Hello,

We run robotics workshops for schools and science fairs. We need a pair of radio-controlled walking legs, driven by hobby servos, with a pelvis but no body above it. Three people will work the joints by hand, so that the audience sees how hard walking is. We want one pair now and perhaps one a year after that.

It must stand and step without outside support on a flat, dry indoor floor, with steps of at least 60 mm and the free foot lifted 15 mm. It carries only its own radio gear. The top of the pelvis should be at least 800 mm up, so that the back row can see. It travels standing in a case measuring 1,100 mm high, 550 mm wide and 400 mm deep inside. Complete mass should be 4.3 kg, since one student carries it.

We have three four-channel transmitters on separate channels of the 75 MHz surface-model band. Our chargers suit 7.4 V lithium packs, and a session lasts 20 minutes. Our spare servos have the standard 40 x 20 mm case, so the mounts must take that size. If a radio signal drops out, the legs must hold their pose. One stop, reached from behind, must cut every servo. We keep our own slack safety line round the pelvis.

Students will take it apart. Every joint and servo should be in plain view and come off with hand tools. Where there are two sensible ways to build something, we would like to see one on each leg, for comparison.

We assume you have a general prototype workshop for machining, sheet metal, welding, printing and woodwork, with outside firms for moulding, casting and finishing, and the usual industrial, vehicle and model suppliers.

Regards,
The workshop team

**Design reasoning**

**What a step asks of the legs**

Three transmitters give twelve channels. Straight steps need pitch and roll at each hip and ankle and pitch at each knee: ten servos, with two channels spare.

I set the thigh at 400 mm and the shin at 385 mm. With 64.4 mm from sole to ankle and the same from hip to pelvis top, the pelvis stands 914 mm high. I plan a 75 mm step with 18 mm of lift. To free a foot, both legs lean 14° sideways, which moves the hips 785 × sin 14° = 190 mm. The mass centre moves about half as far, and ends about 12 mm inboard of the planted ankle. The sole reaches 38 mm to each side.

Fore and aft, the weight passes from 41 mm ahead of the planted ankle to about 20 mm behind it (estimate). A 64 mm heel would leave only 44 mm before the legs tip backward. The 280 mm foot tubes therefore reach 110 mm back, which leaves 90 mm, and 170 mm forward, which leaves 129 mm and still carries the packs and their plugs.

The planted hip roll is the worst axis. The free leg (about 2.53 kg) hangs 0.33 m inboard of it and the pelvis (1.03 kg) 0.104 m: 9.81 × (2.53 × 0.33 + 1.03 × 0.104) = 9.2 N m.

**Joints that students can unclamp**

| Choice | Options | Decision |
|---|---|---|
| Joint | Servo shaft as the hinge; machined yokes with separate bearings; bought universal joint | Universal joint. A shaft hinge would ask 9.2 N m of a servo that stalls at 5.9. Yokes could be lighter, but need crosses made and bearing bores in line; the bought joint brings both, and asks only for open saddles. |
| Drive | Servo direct; push rod at about 3:1 | Push rod. The joint carries the weight and the servo only rod force. |
| Lower leg | Servo sunk in added tubes; servo on an angle | One on each leg, as the customer asks. |

Each joint is a steel cross with four closed needle-bearing cups, 24 mm in diameter and 62.5 mm over a pair. Both axes cross at one point. The cups are plain cylinders, so each lies in a saddle at the end of a square tube, and a worm-drive hose clamp straps it down through slots or notches in the tube. A hand driver opens the clamps.

The price is mass: six joints at 260 g make 1.56 kg. Even at 100 g each the legs would weigh about 5.2 kg, so lighter joints alone would not reach the target.

**The knee's unwanted axis**

A universal joint also lets the knee fold sideways. A milled lock is held to the cross by a screw in its M6 port. Its foot stands in the shin tube and its slot grips a 3 mm pin 44.5 mm below the joint. The planted knee carries about 5.4 N m sideways, or 5.4 / 0.0445 = 120 N at the pin. Shared by two 1.2 mm walls, that is 60 / (3 × 1.2) = 17 MPa.

**Servos, horns and levers**

All servos have the standard case. The hips get four of 5.9 N m stall, current-limited to 3.9 N m; knees and ankles get six of 3.2 N m. I rate them at a third of stall for steady work. Horns are 16 mm, or 14.5 mm at the hip rolls, on levers of 48 to 51 mm.

| Axis | Needed, N m | Rated / peak at mid-travel, N m |
|---|---|---|
| Hip pitch | 6.0, free leg swung back with knee bent (estimate) | 6.2 / 12.3 |
| Hip roll | 9.2, planted | 6.7 / 13.2 |
| Knee | 3.4, same free leg (estimate) | 3.2 / 9.5 |
| Ankle pitch | 60 N × 0.041 m = 2.5 | 3.2 / 9.6 |
| Ankle roll | 60 N × 0.012 m = 0.7 | 3.2 / 9.5 |

The ratio rises away from mid-travel. At the planted hip's 11.5° of roll, the rod acts 48.9 mm from the joint and 10.1 mm from the servo shaft, a ratio of 4.8. The servo gives 1.9 N m against 1.97 rated. With the leg fully back, hip pitch has 48.1 / 8.3 = 5.8 and a rating of 11.4 N m; the knee, bent 30°, has 41.8 / 10.1 = 4.1 and 4.4 N m.

Each ball link lies on the other axis of its cross, so pitch and roll hardly disturb each other. Below the hip roll servo's bracket the thigh tube carries at most the same 9.2 N m: 9,200 / 895 mm³ = 10 MPa, or about 12 MPa at the bracket's lower hole.

**Two lower legs to compare**

The right leg has two short tubes beside the shin, with the servo sunk in a window in the rear one. The left has one angle bracket. The right is about 0.1 kg heavier, and its ankle rod is 226 mm between pivots against 156 mm. A bare 3 mm wire of that length buckles near 150 N, while a stalled servo pushes with 200 N at mid-travel, so a brass tube is glued over it, which raises the limit to about 300 N.

The rear tube would hide 24 of the servo case's 37 mm, so a second window, 18 mm wide and 36 mm high, opens its back wall and leaves only 6 mm covered. Even if the two uncut walls carried the stalled servo alone, as an angle, they would bend under 200 N × 0.045 m = 9 N m: 9,000 / 174 mm³ = 52 MPa, or about 65 MPa with the sideways share and the push itself. At 15° of ankle pitch the push grows to 3.2 / 0.0097 = 330 N and the stress to about 107 MPa. The tube yields near 170 MPa.

**Pieces for a single build**

At one pair a year, nothing may need tooling. Stock sections are cut and drilled, and blocks are milled only for the cups' saddles and the knee locks.

| Pieces | Material | Process and what it asks |
|---|---|---|
| Pelvis, legs, feet, forks, posts | 6063-T6 tube, 25.4 mm square, 1.2 mm wall | Saw, drill, slot; two calf windows milled; sleeves stop through-bolts crushing the tube |
| Knee and ankle servo brackets, foot shelves | 6063-T6 angle, 2 mm | Saw, drill; brackets notched |
| Hip servo brackets | 6061-T6 angle, 3 mm | Saw, notch, drill |
| Levers and anchors | 5052-H32 sheet, 2.5 mm | Laser, one fold; inside radius equals thickness |
| Hip and hanger saddles, knee locks | 6061-T6 | Mill |
| Knee and ankle saddles | Acetal | Mill |
| Nut plates | S235 steel, zinc plated | Saw, drill, tap |
| Nut strips | 6061-T6 | Saw, drill, tap |
| Bolt sleeves | 6061-T6 | Part from tube, face |
| Push rods | 301 spring wire, 3 mm | Thread; crank where horn and ball are out of line |
| Ball spacers, rod sleeve | Brass | Turn; saw |

A 1.2 mm wall holds only two full M3 threads, so screws into tubes use rivet nuts, plates or strips.

**Power, radio and leads**

One four-channel receiver sits on each shin and one under the pelvis. They hold the servos when the signal fails, if their coding matches the transmitters'. Each foot carries a 7.4 V, 2 Ah pack. Both feed one electronic switch behind the pelvis, which is the stop. Ten stalled servos draw 40 A, or 20 A from each pack, the value of its fuse. Power leads run outside the tubes in clips, with slack at each joint. Eight servos need extension leads.

**Building and servicing**

Pelvis, legs and feet are built separately. Each cross is clamped into the link below it on the bench. The legs are then built up on the upside-down pelvis, link by link. Outer hip clamps are reached through holes in the pelvis, so the hip pitch servo brackets go on afterwards and come off first for service. Rods are set with the soles level, and the radio gear goes on last.

**Check against the brief**

- Pelvis height, 800 mm: met, 914 mm.
- Case: met for size, missed for travelling upright. About 990 mm high with a hip rod at its highest, 285 mm deep and 370 mm wide, or 305 and 465 mm with the left charge lead lying out. Without power the legs don't stand by themselves, and the stand named under the weak spots, which must hold the pelvis up, is still to be designed.
- Mass, 4.3 kg: missed, about 6.2 kg. Drives are sized for the real mass. Joints of 100 g would save 1.0 kg; the other 0.9 kg would take lighter tubes and drives throughout. Question to the customer, to be answered before release: may two students carry 6.2 kg and the travel stand?
- Standing and stepping unaided, with a step of 60 mm and lift of 15 mm: planned at 75 and 18 mm; to be tested, since play and flex take some lift.
- 20 minutes: 2 Ah / 3.5 A estimated = 34 minutes; to be tested.
- 7.4 V, standard servo size: met, with 7.4 V packs, and notches of 41 mm for the 40.4 mm case.
- Three transmitters: one receiver for each; to be tested, since crystals and coding must match the customer's sets.
- Signal hold: not shown. The receivers hold only with matching PCM sets, so the customer must name the makes before release.
- Single stop: met, one switch on the pelvis's back feeds all three receivers and so all ten servos.
- Hand-tool service and a comparison between legs: met. Hose clamps free every joint, screws or a clamp every servo, and the lower legs differ.
- Every joint and servo in plain view: met. The right ankle pitch servo, sunk in the calf tube, shows through the window in that tube's back wall.
- Safety line round the pelvis: not shown. Where it can bear, clear of receiver, switch and leads, is still to be worked out.

Weak spots:

- The planted hip roll has only a few per cent in hand over its steady rating. The finished legs must be weighed, and a stronger servo chosen if that margin goes.
- There are no mechanical stops. A stalled servo near the end of travel pushes far harder than at mid-travel and can bend a rod, a lever or a pelvis servo bracket. Before release, stops must be added and the servos' push limited to what these pieces bear.
- The legs still tip backward sooner than forward, with 90 mm in hand against 129 mm; to be tested with a push.
- The feet stand 84 mm apart at the right foot's servo; one straight leg rolled inward about 6° closes that gap. That servo needs a guard, not yet designed.
- Without power the legs fold, so the safety line stays on. For travel and for taking the legs apart, a stand under the pelvis must be added before release; it has to fit in the case. Still to be worked out are where it can bear on a pelvis hung with joints, a receiver and leads, how it stays upright under 6.2 kg, and how it keeps clear of the legs. The model doesn't have this stand yet.

design.py (build123d, millimetres) builds the pieces and their assembly, and ends with product, the parts list, where each made piece names the folder of its shop programs. Its other words: bodies: what moves as one, the first standing still; joins: how the copies of a body hold; joints: a tree, each at 0 in the pose drawn; loops: pins that close a linkage; cables: drawn only; order: each copy with the way it comes from, and how far; show: about six seconds of the product at work; yearly: how many are made in a year; spec: the ratings, loads, sizes and flows of such a product; drives: what moves each axis; balances: it walks, flies, swims or balances. Part 1 of 3:

FILE: design.py
"""A pair of radio-controlled walking legs of square aluminium tube.

Hips, knees and ankles are universal joints, strapped to tube forks by hose clamps; a lock holds each knee's sideways axis.
Ten hobby servos work them through wire push rods. The toes point to -y; the robot's left is +x.
"""

import math
from collections import defaultdict

from build123d import *


# ---------------------------------------------------------------- stock and holes
TUBE = 25.4
HALF = TUBE / 2
WALL = 1.2
ANGLE_LEG, ANGLE_WALL, HIP_ANGLE_WALL = 25.4, 2, 3  # the four hip servos stand on the thicker angle
SHEET = 2.5  # levers
CLOSE_M3, CLEAR_M3, CLEAR_M4, CLEAR_M5, CLEAR_M6 = 3.2, 3.4, 4.5, 5.5, 6.6
TAP_DRILL_M3, TAP_DRILL_M4 = 2.5, 3.3
SLEEVES = {3: (6, 3.5, CLEAR_M3), 4: (7, 4.5, CLEAR_M4), 5: (10, 6, CLEAR_M5)}  # by bolt: outside, bore, bolt hole
SLEEVE_LENGTH, SLEEVE_PLAY, SLEEVE_LEAD_IN = TUBE - WALL, 0.2, 0.3

# ---------------------------------------------------------------- blind rivet nut M3 with a small countersunk head, spring pin 3 x 30, insert M3
RIVET_HOLE, RIVET_NUT_BODY, RIVET_NUT_NECK = 5, 4.9, 3.7
RIVET_NUT_HEAD, RIVET_NUT_HT = 6, 0.5
RIVET_NUT_L, RIVET_NUT_THREAD = 8.5, 4
PIN_D, PIN_L, PIN_WALL, PIN_CHAMFER, PIN_SLOT = 3, 30, 0.6, 0.6, 0.4
INSERT_D, INSERT_L, INSERT_DRILL = 4, 6, 8

# ---------------------------------------------------------------- skeleton
HIP_SPACING = 208
THIGH = 400
SHIN = 385
POST_ROOT = 39  # from the centre of a hip or ankle to the pelvis or foot
ANKLE_HEIGHT = POST_ROOT + TUBE
SWING = 15  # each way, at hips and ankles
KNEE_BEND = 30

PELVIS_LEAN = 3.5
RIGHT_HIP_PITCH, RIGHT_KNEE = -7, 6.5

# ---------------------------------------------------------------- universal joint 24 x 62.5, knee lock, hose clamps
CUP_D, CUP_SPAN, CUP_LENGTH, CUP_FLOOR = 24, 62.5, 15.7, 2
TRUNNION_D, GREASE_WELL, CUP_SEAL_SEAT = 15, (8, 18), (20.5, 3)
CROSS_ARM_D, CROSS_HUB_D, CROSS_HUB_H, CROSS_HUB_R = 16, 21, 17, 2.5
PORT_D, PORT_DEPTH = 6, 8  # the M6 grease port under the hub
SEAL_D, SEAL_W = 22, 2.5
CUP_END = CUP_SPAN / 2 - TUBE  # beyond the fork's centre line
LOCK_END, LOCK_FOOT, LOCK_NECK_D = 48, 16, 16
LOCK_LENGTH = LOCK_END - CROSS_HUB_H / 2
LOCK_GRIP, LOCK_BORE = 13, 11  # under its screw's head, and round it
BAND_W, BAND_T = 12.7, 0.5
BAND_X = -3  # the band's middle, from the fork's centre line
BAND_SLOT_X, BAND_SLOT_W, BAND_SLOT_H = -2.5, 15.5, 2
BAND_TAIL = 3  # how near to the top of the cup the band's free end reaches
WORM_D, WORM_LENGTH, WORM_HEAD_AF, WORM_HEAD_H = 10, 19, 8, 6
WORM_AXIS = BAND_T + WORM_D / 2 + 0.5  # over the band's underside
RACK_PITCH, RACK_SLOTS = 2.8, 13

# ---------------------------------------------------------------- forks, posts and saddles, measured from the joint's centre
FORK_END, FORK_TIP, LONG_FORK_TIP, FORK_SLOT = 14, 92, 112, 36.5
HIP_FORK_END, HIP_FORK_TIP, HIP_FORK_SLOT = 37, 96, 50
FORK_BOLTS = (7, 18)  # from the tip
FORK_PIN, HIP_FORK_PIN, FORK_TIP_PIN = 44.5, 53, 26.5  # two pins line up the forks of a yoke, the second so far from the tip
FORK_SCREW, FORK_ACCESS_D = 52, 9
LOCK_SLOT = LOCK_END - FORK_PIN + PIN_D / 2 + 0.5  # its depth: the knee lock straddles the shin's upper pin
SPIGOT = TUBE - 2 * WALL - 0.3
SPIGOT_R, POCKET_R, LEAD_IN = 2, 5.5, 0.5
SPIGOT_END = FORK_END + 4
STRUT_X, STRUT_SHORT = (-6, 0), 0.3  # its two faces, and how far it stops short of the band
STRUT_END = FORK_SLOT - STRUT_SHORT
SADDLE_TOP, LOW_SADDLE_TOP = 2, 9
SEAT_PLAY = 0.2  # at each cup's end, for the scatter of the tubes' width
LIP_BORE = 20
HIP_CHEEK, HIP_CHEEK_FROM, HIP_SADDLE_NOSE = 1.5, 4, 3
HIP_SADDLE_POCKET, HIP_SADDLE_ROOF, HIP_SADDLE_THREAD = 19.5, 15, 7.5
HANGER_SCREW_X, PEDESTAL_SCREW_X, POST_SCREW_Y = 8.8, 7.5, 6.5  # two screws a post, beside the band, from the post's centre line
PEDESTAL_STEP_X = 3.5  # the boss is cut back to here, for the band
PEDESTAL_BOSS_END = POST_ROOT - 0.1  # just short of the foot, so that its screws clamp the post
SOLE_ACCESS_D = 7
NUT_PLATE = (80, 20, 3)

# ---------------------------------------------------------------- pelvis, legs and feet
PELVIS_LENGTH, PELVIS_BOLT_X, PELVIS_ACCESS_D = 322, 136, 17
WORM_ACCESS_D = 8  # through the pelvis to each outer hanger clamp, under the servo bracket
THIGH_TOP, THIGH_BOTTOM = 44, 40  # short of hip and knee
SHIN_TOP, SHIN_BOTTOM = 31, 37  # short of knee and ankle
CALF_TOP, CALF_LENGTH, CALF_BOLT_IN, CALF_SCREW_IN = 102, 130, 12, 26
CALF_BOLT_ACCESS_D, CALF_SCREW_ACCESS_D = 11, 6
NUT_STRIP, NUT_STRIP_END = (41, 12, 6), 4  # and from its end to its thread
FOOT_LENGTH, HEEL, FOOT_ACCESS_D = 280, 110, 13
FOOT_BOLTS_Y = (46, -148)

# ---------------------------------------------------------------- standard servo; its origin is the lugs' underside, on the shaft
SERVO_L, SERVO_W, SERVO_UP, SERVO_DOWN = 40.4, 20, 10, 26.7
# Two metal-geared servos of the same size: their pieces, stall and peak torque in N m, and degrees a second at 7.4 V
HIP_SERVO = {"case": "Hip servo case", "screw": "Hip case screw", "output": "Hip servo output", "stall": 5.9, "peak": 3.9, "speed": 350}  # its current limit sets the peak
LEG_SERVO = {"case": "Servo case", "screw": "Case screw", "output": "Servo output", "stall": 3.2, "peak": 3.2, "speed": 460}
SERVO_DUTY = 1 / 3  # of stall, for steady running
SERVO_OFFSET = 10.1  # from the middle of the case to the shaft
SERVO_SEAMS = (-4, -21.5)
LUG_SPAN, LUG_T, LUG_PITCH, LUG_ACROSS, LUG_HOLE, LUG_MOUTH = 54.5, 2.5, 49.5, 10, 4.4, 2.6
BOSS_D, BOSS_H = 13, 1.6
SERVO_LABEL, SERVO_LABEL_X = (11, 15, 0.2), -20  # the recess in the gear cover
GROMMET, GROMMET_Z = (2.5, 5, 3.5), -23
CASE_SCREW_PITCH, CASE_SCREW_D, CASE_SCREW_HEAD, CASE_SCREW_LENGTH = (35.4, 15), 2, (3.2, 1.2), 26
CASE_SCREW_SUNK = 0.8
SPLINE_D, SPLINE_ROOT, SPLINE_TEETH, SPLINE_FROM, SPLINE_TOP = 5.9, 5.3, 25, 12.1, 15.4
SPLINE_THREAD = 7.5
HORN_D, HORN_T, HORN_FACE, HORN_HUB_D = 23, 3, 17.6, 8.4
HORN_ARM, SHORT_HORN_ARM, HORN_ARM_W, HORN_HOLE = 16, 14.5, 8.5, 4.05  # the short horn is for the hip rolls, which carry most
HORN_ARMS = {"Servo horn": HORN_ARM, "White servo horn": HORN_ARM, "Short servo horn": SHORT_HORN_ARM}

# ---------------------------------------------------------------- push rods
ROD_D, ROD_THREAD, ROD_BEND_R = 3, 12, 10
CONNECTOR_D, CONNECTOR_H, CONNECTOR_HOLE_Z = 8, 9, 3
CONNECTOR_PIN, CONNECTOR_THREAD, NIP_SCREW = HORN_T + 0.1, 2, 5  # the short stud passes 2 mm over a foot servo's band
ROD_PLANE = HORN_FACE + CONNECTOR_HOLE_Z
BALL_D, BALL_W = 8, 6
LINK_EYE_D, LINK_EYE_W, LINK_SHANK_D, LINK_LENGTH, ROD_START = 12, 3, 6, 20, 10
BALL_STANDOFF = HALF - SHEET
SPACER_D, SPACER_TIP_D, SPACER_CONE = 8, 5, 2.5
# Each rod, from its ball: how far it is cranked aside, where the crank ends, where the wire ends.
HIP_PITCH_ROD = (10, 58, 124)
HIP_ROLL_ROD = (0, 0, 128)
KNEE_ROD = (10, 110, 150)
LEFT_ANKLE_ROD = (10, 110, 170)
RIGHT_ANKLE_ROD = (11, 190, 240)
ANKLE_ROLL_ROD = (0, 0, 48)
ROD_SLEEVE_D, ROD_SLEEVE_WALL, ROD_SLEEVE_FROM, ROD_SLEEVE_LENGTH = 4, 0.45, 23, 160  # a brass tube stiffens the longest rod

# ---------------------------------------------------------------- servo brackets and levers
BRACKET_LENGTH, ANKLE_BRACKET_LENGTH = 80, 100
NOTCH_W, NOTCH_PLAY = 41, 0.3  # the standard servo's window
CUTTER_R = 1.5  # in the corners of notches and windows
EAR_R = 8  # the left pelvis bracket's front corner
SERVO_OUT = ANGLE_LEG - SERVO_W / 2  # from the bracket's back to the servo's middle
REAR_LUGS_X = ANGLE_WALL - HALF  # a bracket behind a tube lies flush with its side
FLANGE_HOLE_Z = 15.5
BRACKET_SCREWS, ANKLE_BRACKET_SCREWS = (-33, 33), (-41, 41)
PELVIS_BRACKET_SCREWS_Y = (3, 31)
ROD_GAP_Y, ROD_GAP_FROM = (42, 67), 9  # where horn and rod dip through the pelvis bracket
PELVIS_SERVO_X, PELVIS_SERVO_Y = 131, 34
HIP_SERVO_Z, KNEE_SERVO_Z = 93, 270  # under the hip
ANKLE_SERVO_Z, CALF_SERVO_Z = 240, 170  # under the knee
CALF_SPACER_D, CALF_SPACER_H = 8, 3
FOOT_SERVO_DROP = 40  # under the ankle
SHELF_FRONT, SHELF_LEG, SHELF_SCREWS_Y, SHELF_SCREW_DROP = -66, 12.7, (-29, -58), 7
SHELF_BAND_X = 48.5
LUG_SLOT_W, LUG_SLOT_DEPTH = 3, 8
LEVER_BALL, ANCHOR_BALL = 9.5, 11  # the ball's centre, from the face that the lever or hip anchor is screwed on
LEVER_SCREWS_Z, LEVER_CORNER_R = (22, 31), 2
# Each lever: width of its web, and its two ends from the ball.
LEVER = (16, -7, 36)
HIP_ANCHOR = (16, -11, 36)
ROLL_LEVER = (25, -7, 65)
HEEL_BALL_Y, HEEL_LEVER_FRONT, HEEL_LEVER_REAR, HEEL_LEVER_TOP, HEEL_LEVER_TIP = 48, 41, 64, 13, 14
HEEL_FLANGE, HEEL_SCREW_X, HEEL_SCREWS_Y, HEEL_WEB_FOOT = 20, -21, (46, 56), 8
RIGHT_HEEL_TAIL, LEFT_HEEL_TAIL = 112, 96

FORK_BALL = TUBE + HALF + LEVER_BALL
HIP_BALL = FORK_BALL + HIP_SADDLE_NOSE
HIP_ROLL_BALL = TUBE + HALF + ANCHOR_BALL

# ---------------------------------------------------------------- radio gear
RECEIVER = (33, 19, 52)
LABEL_RECESS, LABEL_AT = (14, 0.4, 22), (6, -37)
CHANNELS, FIRST_CHANNEL_X, SOCKET_PITCH, SOCKET_DEPTH = 4, -11, 5, 8
BATTERY_SOCKET_X = 11.5  # it takes only a power plug
PLUG, PLUG_GRIP = (2.7, 8, 14), 0.04
POWER_PLUG, POWER_KEY = (5.2, 10.2, PLUG[2]), 1.5
LEAD_SOCKET, POWER_SOCKET, PLUG_PROUD = (5, 11, 18), (7.6, 12.6, 18), 3
CRYSTAL, CRYSTAL_AT = (9, 4, 16), (-9, -39)
FREQUENCIES = {"Crystal": (61, 75.41), "Left crystal": (73, 75.65), "Pelvis crystal": (90, 75.99)}  # channel and MHz, in the band for surface models
RIGHT_RECEIVER_Z, RECEIVER_BAND_Z = 240, 257  # under the knee
LEFT_RECEIVER_Z, RECEIVER_TIE_Z = 142, 167
PELVIS_RECEIVER_X = 4
PACK = (58, 52, 15)
RIGHT_PACK_AT, LEFT_PACK_AT = (-7, -69), (0, -130)
SWITCH, SWITCH_EARS, SWITCH_SCREW_PITCH = (36, 18, 12), (52, 10, 2.5), 44
SWITCH_KNOB, SWITCH_KNOB_SUNK, SWITCH_THROW = (14, 8, 10), 4, 8
SWITCH_X = 30  # behind the pelvis
TIE_W, TIE_T, TIE_HEAD = 4.8, 1.2, (8, 7, 5.5)
PELVIS_TIES_X = (-22, -6)
CLIP_ROOM, CLIP_W, CLIP_T, CLIP_BASE = (11, 9), 8, 1.2, 16
SHIN_CLIPS_Z, PELVIS_CLIPS_X = (85, 232), (-42, 84)
THIGH_CLIPS = ((0, 118), (0, 195), (TUBE, 346))  # x, and under the hip: two behind the tube, one behind a knee fork

UP = (Align.CENTER, Align.CENTER, Align.MIN)
DOWN = (Align.CENTER, Align.CENTER, Align.MAX)
X, Y, Z = Vector(1, 0, 0), Vector(0, 1, 0), Vector(0, 0, 1)


# ================================================================ hole lists: (mouth, direction, diameter, depth)
def one_wall(centre, face, d):
    """A hole in the tube wall that looks along face; centre lies inside the tube, level with it."""
    return (Vector(centre) + face * HALF, -face, d, WALL + 2)


def both_walls(centre, face, d):
    return (Vector(centre) + face * HALF, -face, d, TUBE + 2)


def sleeved(centre, face, bolt):
    """A bolt hole right through. A sleeve goes in at face and bears on the far wall, so that the bolt can't crush the tube"""
    outside, _, clear = SLEEVES[bolt]
    return [one_wall(centre, face, outside + SLEEVE_PLAY), one_wall(centre, -face, clear)]


def bolt_holes(centres, inward, d, access_d):
    """A bolt hole in the inner wall, and opposite it a hole for the spanner."""
    return [hole for c in centres for hole in (one_wall(c, -inward, access_d), one_wall(c, inward, d))]


def fork_bolts(tip):
    return [tip - back for back in FORK_BOLTS]


def fork_pins(tip):
    return [HIP_FORK_PIN if tip == HIP_FORK_TIP else FORK_PIN, tip - FORK_TIP_PIN]


def yoke_holes(centre, out, along, tip):
    """In a leg tube, for the bolts and pins of the two forks at one end."""
    return [
        *[hole for z in fork_bolts(tip) for hole in sleeved(Vector(centre) + along * z, -out, 4)],
        *[both_walls(Vector(centre) + along * z, -out, PIN_D) for z in fork_pins(tip)],
    ]


def post_screws(x):
    """(outward, across) of the four screws of a pair of posts, from the joint's centre."""
    return [(out * (TUBE + x), side * POST_SCREW_Y) for out in (-1, 1) for side in (-1, 1)]


PELVIS_BOLTS = [(side * PELVIS_BOLT_X, 0, 0) for side in (-1, 1)]
PELVIS_SCREW_X = PELVIS_SERVO_X - FLANGE_HOLE_Z
HANGER_SCREWS, PEDESTAL_SCREWS = post_screws(HANGER_SCREW_X), post_screws(PEDESTAL_SCREW_X)
PELVIS_FRONT_HOLES = bolt_holes(PELVIS_BOLTS, Y, CLEAR_M5, PELVIS_ACCESS_D)
PELVIS_MIDDLE_HOLES = [
    *[hole for c in PELVIS_BOLTS for hole in sleeved(c, -Y, 5)],
    *[one_wall((hip * HIP_SPACING / 2 + x, y, 0), -Z, CLOSE_M3) for hip in (-1, 1) for x, y in HANGER_SCREWS],
    *[one_wall((side * PELVIS_SCREW_X, PELVIS_BRACKET_SCREWS_Y[0], 0), Z, RIVET_HOLE) for side in (-1, 1)],
]
SWITCH_SCREWS = [side * SWITCH_SCREW_PITCH / 2 for side in (-1, 1)]
PELVIS_REAR_HOLES = [
    *bolt_holes(PELVIS_BOLTS, -Y, CLEAR_M5, PELVIS_ACCESS_D),
    *[both_walls((side * (HIP_SPACING / 2 + TUBE + BAND_X), BAND_T + WORM_AXIS - HALF, 0), Z, WORM_ACCESS_D) for side in (-1, 1)],
    *[one_wall((side * PELVIS_SCREW_X, PELVIS_BRACKET_SCREWS_Y[1] - TUBE, 0), Z, RIVET_HOLE) for side in (-1, 1)],
    *[one_wall((SWITCH_X + x, 0, 0), Y, RIVET_HOLE) for x in SWITCH_SCREWS],
]

FOOT_BOLTS = [(0, y, 0) for y in FOOT_BOLTS_Y]
SHELF_TOP = -FOOT_SERVO_DROP - SERVO_W / 2
SHELF_REAR = SERVO_UP - ROD_PLANE
FOOT_TUBE_Z = -POST_ROOT - HALF
FOOT_SIDE_HOLES = [
    *bolt_holes(FOOT_BOLTS, X, CLEAR_M4, FOOT_ACCESS_D),
    *[one_wall((HEEL_SCREW_X + TUBE, y, 0), Z, RIVET_HOLE) for y in HEEL_SCREWS_Y],
]
FOOT_MIDDLE_HOLES = [
    *[hole for c in FOOT_BOLTS for hole in sleeved(c, -X, 4)],
    *bolt_holes([(x, y, 0) for y, x in PEDESTAL_SCREWS], Z, CLOSE_M3, SOLE_ACCESS_D),
]
FOOT_SERVO_HOLES = [
    *bolt_holes(FOOT_BOLTS, -X, CLEAR_M4, FOOT_ACCESS_D),
    *[one_wall((0, y, SHELF_TOP - SHELF_SCREW_DROP - FOOT_TUBE_Z), X, RIVET_HOLE) for y in SHELF_SCREWS_Y],
]
LUG_SLOT_Y, LUG_SLOT_END = LUG_T / 2 - ROD_PLANE, SHELF_TOP - FOOT_TUBE_Z

REAR_FLANGE_X = FLANGE_HOLE_Z + REAR_LUGS_X
HIP_FLANGE_Y = FLANGE_HOLE_Z - ROD_PLANE
HIP_BRACKET_BOLT = (0, HIP_FLANGE_Y, BRACKET_SCREWS[1] - HIP_SERVO_Z)
ANKLE_BRACKET_BOLTS = [(REAR_FLANGE_X, 0, z - ANKLE_SERVO_Z) for z in ANKLE_BRACKET_SCREWS]


def thigh_holes(inner):
    return [
        *yoke_holes((0, 0, 0), -Y, -Z, HIP_FORK_TIP),
        *yoke_holes((0, 0, -THIGH), X, Z, FORK_TIP),
        *sleeved(HIP_BRACKET_BOLT, inner, 3),
        one_wall((0, HIP_FLANGE_Y, BRACKET_SCREWS[0] - HIP_SERVO_Z), inner, RIVET_HOLE),
        *[one_wall((REAR_FLANGE_X, 0, z - KNEE_SERVO_Z), Y, RIVET_HOLE) for z in BRACKET_SCREWS],
    ]


def shin_holes(ankle_tip):
    return [*yoke_holes((0, 0, 0), -Y, -Z, FORK_TIP), *yoke_holes((0, 0, -SHIN), X, Z, ankle_tip)]


CALF_BOLTS = [(0, 0, -CALF_TOP - down) for down in (CALF_BOLT_IN, CALF_LENGTH - CALF_BOLT_IN)]
CALF_SCREWS = [(0, 0, -CALF_TOP - down) for down in (CALF_SCREW_IN, CALF_LENGTH - CALF_SCREW_IN)]
LUG_SCREWS = [(side * LUG_PITCH / 2, -side * LUG_ACROSS / 2) for side in (-1, 1)]  # two corners, crosswise
PELVIS_LUG_SCREWS = [(u, -v) for u, v in LUG_SCREWS]
RIGHT_THIGH_HOLES = [*thigh_holes(X), *[one_wall((0, 0, FORK_SCREW - THIGH), face, RIVET_HOLE) for face in (-X, X)]]
LEFT_THIGH_HOLES = thigh_holes(-X)
RIGHT_SHIN_HOLES = [*shin_holes(LONG_FORK_TIP), one_wall((0, 0, -FORK_SCREW), -Y, RIVET_HOLE), *[hole for c in CALF_SCREWS for hole in sleeved(c, -X, 3)]]
LEFT_SHIN_HOLES = [*shin_holes(FORK_TIP), *[hole for c in ANKLE_BRACKET_BOLTS for hole in sleeved(c, Y, 3)]]
FRONT_CALF_HOLES = [*bolt_holes(CALF_BOLTS, Y, CLEAR_M3, CALF_BOLT_ACCESS_D), *bolt_holes(CALF_SCREWS, X, CLEAR_M3, CALF_SCREW_ACCESS_D)]
REAR_CALF_HOLES = [*[one_wall(c, -Y, RIVET_HOLE) for c in CALF_BOLTS], *[one_wall((0, v, -CALF_SERVO_Z - u), X, CLEAR_M4) for u, v in LUG_SCREWS]]

LEVER_HOLES = [one_wall((0, 0, z), X, RIVET_HOLE) for z in LEVER_SCREWS_Z]
SCREWED_FORK_HOLES = bolt_holes([(0, 0, FORK_SCREW)], -X, CLOSE_M3, FORK_ACCESS_D)
HIP_SADDLE_SCREWS = [mouth + X * HIP_SADDLE_NOSE for mouth, *_ in LEVER_HOLES]
HANGER_SADDLE_HOLES = [(Vector(HANGER_SCREW_X, side * POST_SCREW_Y, SPIGOT_END), -Z, CLOSE_M3, SPIGOT_END - LOW_SADDLE_TOP + 1) for side in (-1, 1)]
INSERT_HOLES = [(Vector(PEDESTAL_SCREW_X, side * POST_SCREW_Y, PEDESTAL_BOSS_END), -Z, INSERT_D, INSERT_DRILL) for side in (-1, 1)]


def fork_holes(tip, others):
    return [*[one_wall((0, 0, z), -X, CLEAR_M4) for z in fork_bolts(tip)], *[one_wall((0, 0, z), -X, PIN_D) for z in fork_pins(tip)], *others]


def bracket_holes(flange_screws, lug_screws=LUG_SCREWS, wall=ANGLE_WALL):
    return [
        *[(Vector(u, v, -wall), Z, CLEAR_M4, wall + 2) for u, v in lug_screws],
        *[(Vector(u, -SERVO_OUT, FLANGE_HOLE_Z), Y, CLEAR_M3, wall + 2) for u in flange_screws],
    ]


def pelvis_bracket_screws(hand):
    """hand: 1 on the right, where the bracket's x runs rearward; -1 on the left."""
    return [hand * (y - PELVIS_SERVO_Y) for y in PELVIS_BRACKET_SCREWS_Y]


def pelvis_bracket_holes(hand):
    return bracket_holes(pelvis_bracket_screws(hand), PELVIS_LUG_SCREWS, HIP_ANGLE_WALL)


HIP_BRACKET_HOLES = bracket_holes(BRACKET_SCREWS, wall=HIP_ANGLE_WALL)
SHELF_HOLES = [(Vector(y, 0, SHELF_SCREW_DROP), Y, CLOSE_M3, ANGLE_WALL + 2) for y in SHELF_SCREWS_Y]


def drill(holes):
    for mouth, way, d, depth in holes:
        with Locations(Plane(mouth, z_dir=way)):
            Cylinder(d / 2, depth, align=UP, mode=Mode.SUBTRACT)
            if d == RIVET_HOLE:  # countersunk, so that the rivet nut lies flush
                Cone(RIVET_NUT_HEAD / 2, d / 2, RIVET_NUT_HT, align=UP, mode=Mode.SUBTRACT)


# ================================================================ tubes
def tube_section(plane):
    with BuildSketch(plane) as section:
        Rectangle(TUBE, TUBE)
        Rectangle(TUBE - 2 * WALL, TUBE - 2 * WALL, mode=Mode.SUBTRACT)
    return section.sketch


def drilled_tube(plane, length, holes):
    with BuildPart() as tube:
        extrude(tube_section(plane), amount=length)
        drill(holes)
    return tube.part


def pelvis_tube(holes):
    return drilled_tube(Plane.YZ.offset(-PELVIS_LENGTH / 2), PELVIS_LENGTH, holes)


def make_pelvis_front_tube():
    return pelvis_tube(PELVIS_FRONT_HOLES)


def make_pelvis_middle_tube():
    return pelvis_tube(PELVIS_MIDDLE_HOLES)


def make_pelvis_rear_tube():
    return pelvis_tube(PELVIS_REAR_HOLES)


def foot_tube(holes):
    return drilled_tube(Plane.XZ.offset(-HEEL), FOOT_LENGTH, holes)


def make_foot_side_tube():
    return foot_tube(FOOT_SIDE_HOLES)


def make_foot_middle_tube():
    return foot_tube(FOOT_MIDDLE_HOLES)


def make_foot_servo_tube():
    with BuildPart() as tube:
        add(foot_tube(FOOT_SERVO_HOLES))
        with BuildSketch(Plane.YZ.offset(HALF)):  # takes the roll servo's inner lug
            with Locations((LUG_SLOT_Y, HALF)):
                SlotCenterToCenter(2 * (HALF - LUG_SLOT_END), LUG_SLOT_W, rotation=90)
        extrude(amount=-LUG_SLOT_DEPTH, mode=Mode.SUBTRACT)
    return tube.part


def make_right_thigh():
    return drilled_tube(Plane.XY.offset(THIGH_BOTTOM - THIGH), THIGH - THIGH_TOP - THIGH_BOTTOM, RIGHT_THIGH_HOLES)


def make_left_thigh():
    return drilled_tube(Plane.XY.offset(THIGH_BOTTOM - THIGH), THIGH - THIGH_TOP - THIGH_BOTTOM, LEFT_THIGH_HOLES)


def make_right_shin():
    return drilled_tube(Plane.XY.offset(SHIN_BOTTOM - SHIN), SHIN - SHIN_TOP - SHIN_BOTTOM, RIGHT_SHIN_HOLES)


def make_left_shin():
    return drilled_tube(Plane.XY.offset(SHIN_BOTTOM - SHIN), SHIN - SHIN_TOP - SHIN_BOTTOM, LEFT_SHIN_HOLES)


def make_front_calf():
    return drilled_tube(Plane.XY.offset(-CALF_TOP - CALF_LENGTH), CALF_LENGTH, FRONT_CALF_HOLES)


CALF_WINDOW = (SERVO_W + 2 * NOTCH_PLAY, NOTCH_W)
CALF_LEAD_GAP = (GROMMET[1] + 1, GROMMET[0] + 0.5)  # lets the servo's grommet pass
CALF_VIEW = (18, 36)  # in the back wall, to show the servo's case


def make_rear_calf():
    with BuildPart() as calf:
        add(drilled_tube(Plane.XY.offset(-CALF_TOP - CALF_LENGTH), CALF_LENGTH, REAR_CALF_HOLES))
        with BuildSketch(Plane.YZ.offset(HALF)):
            with Locations((0, -CALF_SERVO_Z)):
                RectangleRounded(*CALF_WINDOW, CUTTER_R)
            with Locations((0, NOTCH_W / 2 - CALF_SERVO_Z)):
                RectangleRounded(CALF_LEAD_GAP[0], 2 * CALF_LEAD_GAP[1], CUTTER_R)
        extrude(amount=-WALL, mode=Mode.SUBTRACT)
        with BuildSketch(Plane.XZ.offset(-HALF)):
            with Locations((0, -CALF_SERVO_Z)):
                RectangleRounded(*CALF_VIEW, CUTTER_R)
        extrude(amount=WALL, mode=Mode.SUBTRACT)
    return calf.part


def make_sleeve(bolt):
    outside, bore, _ = SLEEVES[bolt]
    with BuildPart() as sleeve:
        Cylinder(outside / 2, SLEEVE_LENGTH, align=UP)
        chamfer(sleeve.edges().sort_by(Axis.Z)[0], SLEEVE_LEAD_IN)
        Hole(bore / 2)
    return sleeve.part


# Forks, posts and saddles share one frame: the origin on the cup's axis, x outward along it, z away from the joint.
def band_slot(start):
    with BuildSketch(Plane.XZ) as slot:
        with Locations((BAND_SLOT_X, start + BAND_SLOT_H / 2)):
            SlotOverall(BAND_SLOT_W, BAND_SLOT_H)
    return slot.sketch


def fork(end, tip, slot, others=()):
    with BuildPart() as piece:
        extrude(tube_section(Plane.XY.offset(end)), amount=tip - end)
        split(bisect_by=Plane((-HALF, 0, tip), z_dir=(1, 0, 1)), keep=Keep.BOTTOM)  # the 45 degree mitre
        extrude(band_slot(slot), amount=HALF, both=True, mode=Mode.SUBTRACT)
        drill(fork_holes(tip, others))
    return piece.part


def make_hip_fork():
    return fork(HIP_FORK_END, HIP_FORK_TIP, HIP_FORK_SLOT)


def make_fork():
    return fork(FORK_END, FORK_TIP, FORK_SLOT)


def make_screwed_fork():
    return fork(FORK_END, FORK_TIP, FORK_SLOT, SCREWED_FORK_HOLES)


def make_lever_fork():
    return fork(FORK_END, FORK_TIP, FORK_SLOT, LEVER_HOLES)


def make_long_fork():
    return fork(FORK_END, LONG_FORK_TIP, FORK_SLOT)


def make_long_lever_fork():
    return fork(FORK_END, LONG_FORK_TIP, FORK_SLOT, LEVER_HOLES)


def post(holes):
    """A hanger under the pelvis or a pedestal on the foot; the band passes through a notch at its root."""
    with BuildPart() as piece:
        extrude(tube_section(Plane.XY.offset(FORK_END)), amount=POST_ROOT - FORK_END)
        with BuildSketch(Plane.XZ):
            with Locations((BAND_SLOT_X, POST_ROOT)):
                RectangleRounded(BAND_SLOT_W, 2 * (POST_ROOT - FORK_SLOT), BAND_SLOT_H / 2)
        extrude(amount=HALF, both=True, mode=Mode.SUBTRACT)
        drill(holes)
    return piece.part


def make_post():
    return post([])


def make_anchor_post():
    return post(LEVER_HOLES)


# ================================================================ saddles
SEAT_END = CUP_END + SEAT_PLAY


def lead_in_lip(top):
    """A vee along the lip's edge, which leads the cup in"""
    with BuildSketch(Plane.XZ) as vee:
        with Locations((SEAT_END, top)):
            RegularPolygon(LEAD_IN, 4)
    return vee.sketch


def plain_saddle(top, shoulder, spigot_length):
    """A block with a seat for the cup, closed outward by a lip, and a spigot for the tube."""
    with BuildPart() as saddle:
        with BuildSketch(Plane.XY.offset(shoulder)):
            RectangleRounded(SPIGOT, SPIGOT, SPIGOT_R)
        extrude(amount=spigot_length)
        chamfer(saddle.faces().sort_by(Axis.Z)[-1].edges(), LEAD_IN)
        with BuildSketch(Plane.XY.offset(top)):
            with Locations((HALF, 0)):
                Rectangle(HALF + SPIGOT / 2, TUBE, align=(Align.MAX, Align.CENTER))
        extrude(amount=shoulder - top)
        with BuildSketch(Plane.YZ.offset(SEAT_END)):
            Circle(CUP_D / 2)
        extrude(amount=-TUBE, mode=Mode.SUBTRACT)
        extrude(lead_in_lip(top), amount=TUBE, both=True, mode=Mode.SUBTRACT)
    return saddle.part


def cut_back(x, above, side):
    """Takes the spigot away on one side of x, above this height."""
    with Locations((x, 0, above)):
        Box(TUBE, TUBE, TUBE, align=(Align.MIN if side > 0 else Align.MAX, Align.CENTER, Align.MIN), mode=Mode.SUBTRACT)


def strutted_saddle(top):
    """The spigot runs on as a strut, which keeps the band from drawing the tube's walls in"""
    with BuildPart() as saddle:
        add(plain_saddle(top, FORK_END, STRUT_END - FORK_END))
        for side, x in zip((-1, 1), STRUT_X):
            cut_back(x, SPIGOT_END, side)
    return saddle.part


def open_lip():
    """The lip of a white saddle holds only the cup's rim."""
    drill([((0, 0, 0), X, LIP_BORE, HALF)])


def make_saddle():
    with BuildPart() as saddle:
        add(strutted_saddle(SADDLE_TOP))
        open_lip()
    return saddle.part


def make_foot_saddle():
    """Beside its strut stands a boss with two brass inserts, by which it is screwed down to the foot"""
    with BuildPart() as saddle:
        add(plain_saddle(SADDLE_TOP, FORK_END, PEDESTAL_BOSS_END - FORK_END))
        open_lip()
        cut_back(STRUT_X[0], SPIGOT_END, -1)
        cut_back(PEDESTAL_STEP_X, STRUT_END, -1)
        drill(INSERT_HOLES)
    return saddle.part


def make_hanger_saddle():
    with BuildPart() as saddle:
        add(strutted_saddle(LOW_SADDLE_TOP))
        drill(HANGER_SADDLE_HOLES)
    return saddle.part


def make_front_hip_saddle():
    """Its hollow spigot reaches to the band, and backs the fork's walls there"""
    with BuildPart() as saddle:
        add(plain_saddle(LOW_SADDLE_TOP, HIP_FORK_END, HIP_FORK_SLOT - STRUT_SHORT - HIP_FORK_END))
        with BuildSketch(Plane.XY.offset(LOW_SADDLE_TOP)):  # cheeks and nose stand out past the band
            with Locations((HIP_CHEEK_FROM, 0)):
                Rectangle(HALF + HIP_SADDLE_NOSE - HIP_CHEEK_FROM, TUBE + 2 * HIP_CHEEK, align=(Align.MIN, Align.CENTER))
            Rectangle(TUBE, TUBE, mode=Mode.SUBTRACT)
        extrude(amount=HIP_FORK_END - LOW_SADDLE_TOP)
        extrude(lead_in_lip(LOW_SADDLE_TOP), amount=TUBE, both=True, mode=Mode.SUBTRACT)
        with BuildSketch(Plane.XY.offset(HIP_SADDLE_ROOF)):
            RectangleRounded(HIP_SADDLE_POCKET, HIP_SADDLE_POCKET, POCKET_R)
        extrude(amount=HIP_FORK_SLOT, mode=Mode.SUBTRACT)
    return saddle.part


def make_rear_hip_saddle():
    with BuildPart() as saddle:
        add(make_front_hip_saddle())
        drill([(mouth, -X, 3, HIP_SADDLE_THREAD) for mouth in HIP_SADDLE_SCREWS])  # M3, for the lever
    return saddle.part


def make_nut_plate():
    with BuildPart() as plate:
        Box(*NUT_PLATE, align=UP)
        with Locations(*HANGER_SCREWS):
            Hole(3 / 2)  # M3
    return plate.part


def make_nut_strip():
    """Takes a lug screw of the calf servo. It lies in the tube's corner, and is held at the tube's mouth"""
    with BuildPart() as strip:
        with Locations((-NUT_STRIP_END, 0, 0)):
            Box(*NUT_STRIP, align=(Align.MIN, Align.CENTER, Align.MIN))
        Hole(4 / 2)  # M4
    return strip.part


def make_knee_lock():
    """Keeps the knee from folding sideways. Its neck is screwed to the cross, its square foot stands in the shin, and its slot
    grips the shin's upper spring pin without play, so that the tube's walls take the load edgewise"""
    with BuildPart() as lock:
        with BuildSketch():
            RectangleRounded(SPIGOT, SPIGOT, SPIGOT_R)
        extrude(amount=LOCK_FOOT)
        chamfer(lock.faces().sort_by(Axis.Z)[0].edges(), LEAD_IN)
        Cylinder(LOCK_NECK_D / 2, LOCK_LENGTH, align=UP)
        Hole(CLEAR_M6 / 2)
        Cylinder(LOCK_BORE / 2, LOCK_LENGTH - LOCK_GRIP, align=UP, mode=Mode.SUBTRACT)
        with BuildSketch(Plane.XZ):
            Rectangle(PIN_D, 2 * LOCK_SLOT)
            RegularPolygon(PIN_D / 2 + LEAD_IN, 4)
        extrude(amount=HALF, both=True, mode=Mode.SUBTRACT)
    return lock.part


# ================================================================ brackets: x along the angle, the servo's lugs on z = 0
def servo_bracket(length, holes, wall=ANGLE_WALL):
    with BuildPart() as bracket:
        with BuildSketch(Plane.YZ):
            with Locations((-SERVO_OUT, -wall)):
                Rectangle(ANGLE_LEG, wall, align=Align.MIN)
                Rectangle(wall, ANGLE_LEG, align=Align.MIN)
        extrude(amount=length / 2, both=True)
        with BuildSketch():
            with Locations((0, -SERVO_W / 2 - NOTCH_PLAY)):
                RectangleRounded(NOTCH_W, ANGLE_LEG, CUTTER_R, align=(Align.CENTER, Align.MIN))
        extrude(amount=-wall, mode=Mode.SUBTRACT)
        drill(holes)
    return bracket.part


def make_servo_bracket():
    return servo_bracket(BRACKET_LENGTH, bracket_holes(BRACKET_SCREWS))


def make_hip_bracket():
    return servo_bracket(BRACKET_LENGTH, HIP_BRACKET_HOLES, HIP_ANGLE_WALL)


def make_ankle_bracket():
    return servo_bracket(ANKLE_BRACKET_LENGTH, bracket_holes(ANKLE_BRACKET_SCREWS))


def rod_gap(hand):
    """Middle and width of the gap in a pelvis bracket's flange."""
    return hand * (sum(ROD_GAP_Y) / 2 - PELVIS_SERVO_Y), ROD_GAP_Y[1] - ROD_GAP_Y[0]


def pelvis_bracket(hand):
    middle, width = rod_gap(hand)
    with BuildPart() as bracket:
        add(servo_bracket(BRACKET_LENGTH, pelvis_bracket_holes(hand), HIP_ANGLE_WALL))
        with BuildSketch(Plane.XZ.offset(SERVO_OUT)):
            with Locations((middle, ROD_GAP_FROM)):
                RectangleRounded(width, ANGLE_LEG, CUTTER_R, align=(Align.CENTER, Align.MIN))
        extrude(amount=-HIP_ANGLE_WALL, mode=Mode.SUBTRACT)
    return bracket.part


def make_right_pelvis_bracket():
    return pelvis_bracket(1)


def make_left_pelvis_bracket():
    with BuildPart() as bracket:
        add(pelvis_bracket(-1))
        fillet(bracket.edges().filter_by(Axis.Z).group_by(Axis.Y)[-1].sort_by(Axis.X)[-1], EAR_R)
    return bracket.part


def make_servo_shelf():
    """x runs rearward from the ankle; the servo lies on z = 0, and the short leg hangs along +z."""
    with BuildPart() as shelf:
        with BuildSketch(Plane.YZ.offset(SHELF_FRONT)):
            Rectangle(ANGLE_LEG, ANGLE_WALL, align=Align.MIN)
            Rectangle(ANGLE_WALL, SHELF_LEG, align=Align.MIN)
        extrude(amount=SHELF_REAR - SHELF_FRONT)
        drill(SHELF_HOLES)
    return shelf.part


# ================================================================ levers, bent from sheet
def bent_section(plane, web, flange):
    """An L whose outer corner is the plane's origin: the web runs along its x, the flange along its y. The inner radius is one thickness."""
    with BuildSketch(plane) as section:
        Rectangle(web, SHEET, align=Align.MIN)
        Rectangle(SHEET, flange, align=Align.MIN)
        fillet(section.vertices().sort_by_distance((SHEET, SHEET, 0))[0], SHEET)
        fillet(section.vertices().sort_by_distance((0, 0, 0))[0], 2 * SHEET)
    return section.sketch


def ball_hole(ball, hand=1):
    return (Vector(ball, hand * HALF, 0), -Y * hand, CLOSE_M3, SHEET + 2)


def lever(web, start, end, ball=LEVER_BALL):
    """The flange lies on x = 0 and covers the fork's face; the ball stands at y = z = 0."""
    with BuildPart() as piece:
        extrude(bent_section(Plane((0, HALF, end), x_dir=X, z_dir=-Z), web, TUBE), amount=end - start)
        fillet(piece.edges().filter_by(Axis.Y).group_by(Axis.X)[-1] + piece.edges().filter_by(Axis.X).group_by(Axis.Y)[0], LEVER_CORNER_R)
        drill([*[((0, 0, z), X, CLOSE_M3, SHEET) for z in LEVER_SCREWS_Z], ball_hole(ball)])
    return piece.part


def make_lever():
    return lever(*LEVER)


def make_right_hip_anchor():
    return lever(*HIP_ANCHOR, ANCHOR_BALL)


def make_left_hip_anchor():
    with BuildPart() as anchor:
        add(mirror(lever(*HIP_ANCHOR, ANCHOR_BALL), Plane.XZ, mode=Mode.PRIVATE))
    return anchor.part


def make_roll_lever():
    return lever(*ROLL_LEVER)


HEEL_FLANGE_HOLES = [(Vector(HEEL_SCREW_X, y, -POST_ROOT), Z, CLOSE_M3, SHEET + 2) for y in HEEL_SCREWS_Y]


def heel_web(tail):
    """Corners (y, z) of the heel lever's web, above the bend."""
    foot = HEEL_WEB_FOOT - POST_ROOT
    return [(HEEL_LEVER_REAR, foot), (tail, HEEL_LEVER_TOP - HEEL_LEVER_TIP), (tail, HEEL_LEVER_TOP), (HEEL_LEVER_FRONT, HEEL_LEVER_TOP), (HEEL_LEVER_FRONT, foot)]


def heel_lever(tail):
    """Drawn about the ankle's centre."""
    with BuildPart() as piece:
        extrude(bent_section(Plane((-BALL_STANDOFF, HEEL_LEVER_REAR, -POST_ROOT), x_dir=Z, z_dir=-Y), HEEL_WEB_FOOT, HEEL_FLANGE), amount=HEEL_LEVER_REAR - HEEL_LEVER_FRONT)
        with BuildSketch(Plane.YZ.offset(-BALL_STANDOFF)) as web:
            Polygon(*heel_web(tail), align=None)
            fillet(web.vertices().filter_by(lambda v: v.Y > HEEL_WEB_FOOT + 1 - POST_ROOT), LEVER_CORNER_R)
        extrude(amount=SHEET, dir=-X)
        drill([*HEEL_FLANGE_HOLES, ((-BALL_STANDOFF, HEEL_BALL_Y, 0), -X, CLOSE_M3, SHEET)])
    return piece.part


def make_right_heel_lever():
    return heel_lever(RIGHT_HEEL_TAIL)


def make_left_heel_lever():
    return heel_lever(LEFT_HEEL_TAIL)


# ================================================================ push rods
def rod_corners(crank, rise, top):
    """The wire's threaded end, its bend if it has one, and its tip. The ball stands at (crank, 0, 0)."""
    ball, bend, tip = Vector(crank, 0, 0), Vector(0, 0, rise), Vector(0, 0, top)
    return [ball + (bend - ball).normalized() * ROD_START, bend, tip] if crank else [Z * ROD_START, tip]


def push_rod(crank, rise, top):
    corners = rod_corners(crank, rise, top)
    with BuildPart() as rod:
        with BuildLine():
            if crank:
                FilletPolyline(*corners, radius=ROD_BEND_R)
            else:
                Line(*corners)
        with BuildSketch(Plane(corners[0], z_dir=corners[1] - corners[0])):
            Circle(ROD_D / 2)
        sweep()
    return rod.part


def make_hip_pitch_rod():
    return push_rod(*HIP_PITCH_ROD)


def make_hip_roll_rod():
    return push_rod(*HIP_ROLL_ROD)


def make_knee_rod():
    return push_rod(*KNEE_ROD)


def make_left_ankle_rod():
    return push_rod(*LEFT_ANKLE_ROD)


def make_right_ankle_rod():
    return push_rod(*RIGHT_ANKLE_ROD)


def make_ankle_roll_rod():
    return push_rod(*ANKLE_ROLL_ROD)


def make_rod_sleeve():
    with BuildPart() as sleeve:
        Cylinder(ROD_SLEEVE_D / 2, ROD_SLEEVE_LENGTH, align=UP)
        Hole(ROD_SLEEVE_D / 2 - ROD_SLEEVE_WALL)
    return sleeve.part


SPACER_LENGTH = BALL_STANDOFF - BALL_W / 2


def make_ball_spacer():
    with BuildPart() as spacer:
        with BuildSketch(Plane.XZ):
            Polygon((CLOSE_M3 / 2, 0), (SPACER_D / 2, 0), (SPACER_D / 2, SPACER_LENGTH - SPACER_CONE), (SPACER_TIP_D / 2, SPACER_LENGTH), (CLOSE_M3 / 2, SPACER_LENGTH), align=None)
        revolve(axis=Axis.Z)
    return spacer.part


# ================================================================ bought: universal joint
CUP_MOUTH = CUP_SPAN / 2 - CUP_LENGTH


def make_cross():
    trunnion_end = CUP_SPAN / 2 - CUP_FLOOR - 0.05
    with BuildPart() as cross:
        Cylinder(CROSS_HUB_D / 2, CROSS_HUB_H)
        fillet(cross.edges().filter_by(GeomType.CIRCLE), CROSS_HUB_R)
        for plane in (Plane.YZ, Plane.XZ):
            with Locations(plane):
                Cylinder(CROSS_ARM_D / 2, 2 * (CUP_MOUTH - SEAL_W))
                Cylinder(TRUNNION_D / 2, 2 * trunnion_end)
                with Locations(*[(0, 0, side * (CUP_MOUTH - SEAL_W / 2 - 0.05)) for side in (-1, 1)]):
                    Cylinder(SEAL_D / 2, SEAL_W)  # the rubber seals
        drill([(out * trunnion_end, -out, *GREASE_WELL) for out in (-X, X, -Y, Y)])
        drill([((0, 0, -CROSS_HUB_H / 2), Z, PORT_D, PORT_DEPTH)])
    return cross.part


def make_bearing_cup():
    """Its closed end is z = 0; the bore is that of its needles."""
    with BuildPart() as cup:
        Cylinder(CUP_D / 2, CUP_LENGTH, align=DOWN)
        chamfer(cup.edges().filter_by(GeomType.CIRCLE).sort_by(Axis.Z)[-1], 0.6)
        drill([((0, 0, -CUP_FLOOR), -Z, TRUNNION_D + 0.04, CUP_LENGTH), ((0, 0, -CUP_LENGTH), Z, *CUP_SEAL_SEAT)])
        with BuildSketch():  # turned ring and centre dimple
            Circle(6)
            Circle(5, mode=Mode.SUBTRACT)
            Circle(1.5)
        extrude(amount=-0.4, mode=Mode.SUBTRACT)
    return cup.part


# ================================================================ bought: hose clamps and cable ties, drawn tight in the yz plane
def loop_of(corners):
    with BuildSketch(Plane.YZ) as loop:
        Polygon(*corners, align=None)
    return loop.sketch


def loop_over_cup(slot):
    """Over the cup, down both sides of the fork and through its slots."""
    lean = math.atan2(SADDLE_TOP, HALF) - math.acos(CUP_D / 2 / math.hypot(HALF, SADDLE_TOP))
    y, z = CUP_D / 2 * math.cos(lean), CUP_D / 2 * math.sin(lean)
    with BuildSketch(Plane.YZ) as loop:
        with BuildLine():
            Polyline((y, z), (HALF, SADDLE_TOP), (HALF, slot), (-HALF, slot), (-HALF, SADDLE_TOP), (-y, z))
            ThreePointArc((-y, z), (0, -CUP_D / 2), (y, z))
        make_face()
    return loop.sketch


def strap(loop, width, thickness):
    with BuildPart() as band:
        extrude(offset(loop, thickness, mode=Mode.PRIVATE), amount=width / 2, both=True)
        extrude(loop, amount=width / 2, both=True, mode=Mode.SUBTRACT)
    return band.part


def band_tail(loop, slot):
    """The band's free end, which runs on through the worm's housing and lies over the band."""
    with BuildPart() as tail:
        add(strap(loop, BAND_W, 2 * BAND_T))
        split(bisect_by=Plane.XY.offset(slot), keep=Keep.BOTTOM)
        split(bisect_by=Plane.XZ.offset(-BAND_TAIL), keep=Keep.BOTTOM)
    return tail.part


def clamp_band(loop, rack, tail=None):
    """rack: where the slots are in which the worm works."""
    with BuildPart() as band:
        add(strap(loop, BAND_W, BAND_T))
        if tail:
            add(tail)
        with Locations(*rack):
            Box(BAND_W - 5, 1.2, 5 * BAND_T, mode=Mode.SUBTRACT)
    return band.part

def make_clamp_worm():
    """Housing and screw. It stands on the band, which lies over y = 0; the head looks along z."""
    worm = Plane((0, WORM_AXIS, 0), x_dir=X, z_dir=Z)
    with BuildPart() as housing:
        with Locations((0, BAND_T, 0)):
            Box(BAND_W + 1.4, 2.5, WORM_LENGTH - 3, align=(Align.CENTER, Align.MIN, Align.CENTER))
        with Locations(worm):
            Cylinder(WORM_D / 2, WORM_LENGTH)
            Cylinder(WORM_D / 4, WORM_LENGTH + 4)
            with Locations((0, 0, WORM_LENGTH / 2 + 1)):
                Cylinder(WORM_D / 2, 1.2, align=UP)
        with BuildSketch(worm.offset(WORM_LENGTH / 2 + 1)):
            RegularPolygon(WORM_HEAD_AF / 2, 6, major_radius=False)
        extrude(amount=WORM_HEAD_H)
        with Locations(worm.offset(WORM_LENGTH / 2 + 1 + WORM_HEAD_H)):
            Box(WORM_D, 1.2, 4, mode=Mode.SUBTRACT)
    return housing.part


def rack_on_cup():
    step = math.degrees(RACK_PITCH / (CUP_D / 2))
    return [Rot(80 - k * step, 0, 0) * Pos(0, 0, -(CUP_D + BAND_T) / 2) for k in range(5)]


def rack_between(a, b):
    a, b = Vector(0, *a), Vector(0, *b)
    way = (b - a).normalized()
    count = min(int((b - a).length / RACK_PITCH) - 1, RACK_SLOTS)
    return [Plane(a + way * RACK_PITCH * (k + 1), x_dir=X, z_dir=X.cross(way)).location for k in range(count)]


def cup_band(slot):
    loop = loop_over_cup(slot)
    rack = rack_on_cup() + rack_between((HALF, SADDLE_TOP), (HALF, slot - 20)) + rack_between((-HALF, slot - 2), (-HALF, slot - 22))
    return clamp_band(loop, rack, band_tail(loop, slot))


def make_cup_band():
    return cup_band(FORK_SLOT)


def make_hip_band():
    return cup_band(HIP_FORK_SLOT)


def make_servo_band():
    """Round servo and shelf: y is up from the shelf's top, z runs toward the toes from the ankle."""
    rear, base, front = -SHELF_REAR, ROD_PLANE + SERVO_DOWN, -SHELF_FRONT
    corners = [(-ANGLE_WALL, rear), (SERVO_W, rear), (SERVO_W, base), (0, front), (-ANGLE_WALL, front)]
    return clamp_band(loop_of(corners), rack_between(corners[2], corners[3]))


def round_receiver():
    """Corners round shin and receiver: y is rearward, z runs toward the robot's right."""
    front, side = -HALF - RECEIVER[1], RECEIVER[0] - HALF
    return [(HALF, -HALF), (HALF, HALF), (-HALF, side), (front, side), (front, -HALF)]


def make_receiver_band():
    corners = round_receiver()
    return clamp_band(loop_of(corners), rack_between(corners[2], corners[3]) + rack_between(corners[3], (corners[3][0], 0)))


# Each hose clamp: its band, and where the worm sits on it.
HEAD_BACK = Rot(0, 180, 0)
CUP_CLAMP = ("Cup band", Pos(0, HALF + BAND_T, FORK_SLOT - 11) * HEAD_BACK)
OUTER_KNEE_CLAMP = ("Cup band", CUP_CLAMP[1] * HEAD_BACK)  # turned head up, since a shin clamp stands under it
HEAD_UP_CLAMP = ("Cup band", Pos(0, HALF + BAND_T, FORK_SLOT - 20))
HIP_CLAMP = ("Hip band", Pos(0, HALF + BAND_T, HIP_FORK_SLOT - 9) * HEAD_BACK)
SERVO_CLAMP = ("Servo band", Pos(0, SERVO_W, 12 - SHELF_REAR))
RECEIVER_CLAMP = ("Receiver band", Pos(0, HALF, 0) * HEAD_BACK)


def cable_tie(corners, head, way, tail):
    """head: (y, z) of the ratchet on the loop; way: outward there; tail: the length left standing."""
    with BuildPart() as tie:
        add(strap(loop_of(corners), TIE_W, TIE_T))
        with Locations(Plane((0, *head), x_dir=X, z_dir=way)):
            Box(*TIE_HEAD, align=UP)
            Box(TIE_W, TIE_T, tail, align=UP)
    return tie.part


def make_pelvis_tie():
    """Round the pelvis and the receiver under it; z = 0 is the pelvis's underside."""
    half, under = 3 * HALF, -RECEIVER[1]
    corners = [(half, under), (half, TUBE), (-half, TUBE), (-half, 0), (half - RECEIVER[0], under)]
    return cable_tie(corners, (half - 6, TUBE), Z, 16)


def make_shin_tie():
    corners = round_receiver()
    return cable_tie(corners, (corners[-1][0], 4 - HALF), -Y, 26)


def make_cable_clip():
    """Its base sticks on z = 0, and the leads pass along x"""
    wide, high = CLIP_ROOM
    with BuildPart() as clip:
        with BuildSketch(Plane.YZ):
            RectangleRounded(wide + 2 * CLIP_T, high + 2 * CLIP_T, 2 * CLIP_T, align=(Align.CENTER, Align.MIN))
            with Locations((0, CLIP_T)):
                RectangleRounded(wide, high, CLIP_T, align=(Align.CENTER, Align.MIN), mode=Mode.SUBTRACT)
            with Locations((wide / 2, 3 * CLIP_T)):  # the mouth
                Rectangle(3 * CLIP_T, CLIP_T, mode=Mode.SUBTRACT)
        extrude(amount=CLIP_W / 2, both=True)
        with BuildSketch():
            RectangleRounded(CLIP_BASE, CLIP_BASE, 2)
        extrude(amount=CLIP_T)
    return clip.part


# ================================================================ bought: servo, horn, connector, ball link
def make_servo_case():
    with BuildPart() as case:
        with BuildSketch(Plane.XY.offset(-SERVO_DOWN)):
            with Locations((-SERVO_OFFSET, 0)):
                Rectangle(SERVO_L, SERVO_W)
        extrude(amount=SERVO_DOWN + SERVO_UP)
        fillet(case.edges().filter_by(Axis.Z), 1)
        with Locations(Plane((-SERVO_OFFSET - SERVO_L / 2 + 2.5, 0, SERVO_UP), x_dir=Y, z_dir=(-1, 0, 1))):  # the gear cover's sloped end
            Box(2 * SERVO_W, SERVO_W, SERVO_UP, align=UP, mode=Mode.SUBTRACT)
        for z in SERVO_SEAMS:
            with BuildSketch(Plane.XY.offset(z)):
                with Locations((-SERVO_OFFSET, 0)):
                    Rectangle(SERVO_L + 1, SERVO_W + 1)
                    RectangleRounded(SERVO_L - 0.5, SERVO_W - 0.5, 0.75, mode=Mode.SUBTRACT)
            extrude(amount=0.3, mode=Mode.SUBTRACT)
        with BuildSketch():
            with Locations((-SERVO_OFFSET, 0)):
                RectangleRounded(LUG_SPAN, SERVO_W, 1.6)
                with GridLocations(LUG_PITCH, LUG_ACROSS, 2, 2):
                    Circle(LUG_HOLE / 2, mode=Mode.SUBTRACT)
                with GridLocations(LUG_SPAN, LUG_ACROSS, 2, 2):  # each hole is open to the lug's end
                    Rectangle(LUG_SPAN - LUG_PITCH, LUG_MOUTH, mode=Mode.SUBTRACT)
        extrude(amount=LUG_T)
        with BuildSketch(Plane.XY.offset(SERVO_UP)):
            Circle(BOSS_D / 2)
            with Locations((-8, 0)):
                Circle(5)
        extrude(amount=BOSS_H)
        with Locations((SERVO_LABEL_X, 0, SERVO_UP)):
            Box(*SERVO_LABEL, align=DOWN, mode=Mode.SUBTRACT)
        drill([((0, 0, SERVO_UP + BOSS_H), -Z, SPLINE_D + 0.06, 6)])
        with Locations((SERVO_L / 2 - SERVO_OFFSET, 0, GROMMET_Z)):
            Box(*GROMMET, align=(Align.MIN, Align.CENTER, Align.CENTER))
        with Locations((-SERVO_OFFSET, 0, -SERVO_DOWN)):
            with GridLocations(*CASE_SCREW_PITCH, 2, 2):
                Cylinder(CASE_SCREW_HEAD[0] / 2 + 0.2, CASE_SCREW_SUNK, align=UP, mode=Mode.SUBTRACT)
                Cylinder(CASE_SCREW_D / 2, CASE_SCREW_LENGTH + 3, align=UP, mode=Mode.SUBTRACT)
    return case.part


def make_case_screw():
    with BuildPart() as screw:
        Cylinder(CASE_SCREW_HEAD[0] / 2, CASE_SCREW_HEAD[1], align=UP)
        Cylinder(CASE_SCREW_D / 2, CASE_SCREW_LENGTH, align=DOWN)
        with Locations((0, 0, CASE_SCREW_HEAD[1])):
            Box(2, 0.5, 1.2, mode=Mode.SUBTRACT)
            Box(0.5, 2, 1.2, mode=Mode.SUBTRACT)
    return screw.part


def spline(play):
    """The 25-tooth servo spline."""
    with BuildSketch(Plane.XY.offset(SPLINE_FROM)) as teeth:
        Polygon(*[(X * ((SPLINE_ROOT if k % 2 else SPLINE_D) / 2 + play)).rotate(Axis.Z, k * 180 / SPLINE_TEETH) for k in range(2 * SPLINE_TEETH)], align=None)
    return teeth.sketch


def make_servo_output():
    with BuildPart() as output:
        with Locations((0, 0, SPLINE_FROM)):
            Cylinder(SPLINE_D / 2, SPLINE_FROM - SERVO_UP - BOSS_H + 5.95, align=DOWN)
        extrude(spline(0), amount=SPLINE_TOP - SPLINE_FROM)
        drill([((0, 0, SPLINE_TOP), -Z, 3, SPLINE_THREAD + 1)])  # M3
    return output.part


def make_servo_horn(arm):
    with BuildPart() as horn:
        with BuildSketch(Plane.XY.offset(HORN_FACE)):
            Circle(HORN_D / 2)
            SlotCenterPoint((arm / 2, 0), (arm, 0), HORN_ARM_W)
            with Locations((arm, 0)):
                Circle(HORN_HOLE / 2, mode=Mode.SUBTRACT)
            with PolarLocations(8.5, 4):
                Circle(0.8, mode=Mode.SUBTRACT)
        extrude(amount=-HORN_T)
        with Locations((0, 0, HORN_FACE)):
            Cylinder(HORN_HUB_D / 2, HORN_FACE - SPLINE_FROM - 0.1, align=DOWN)
            Hole(CLOSE_M3 / 2)
        extrude(spline(0.02), amount=SPLINE_TOP - SPLINE_FROM, mode=Mode.SUBTRACT)
    return horn.part
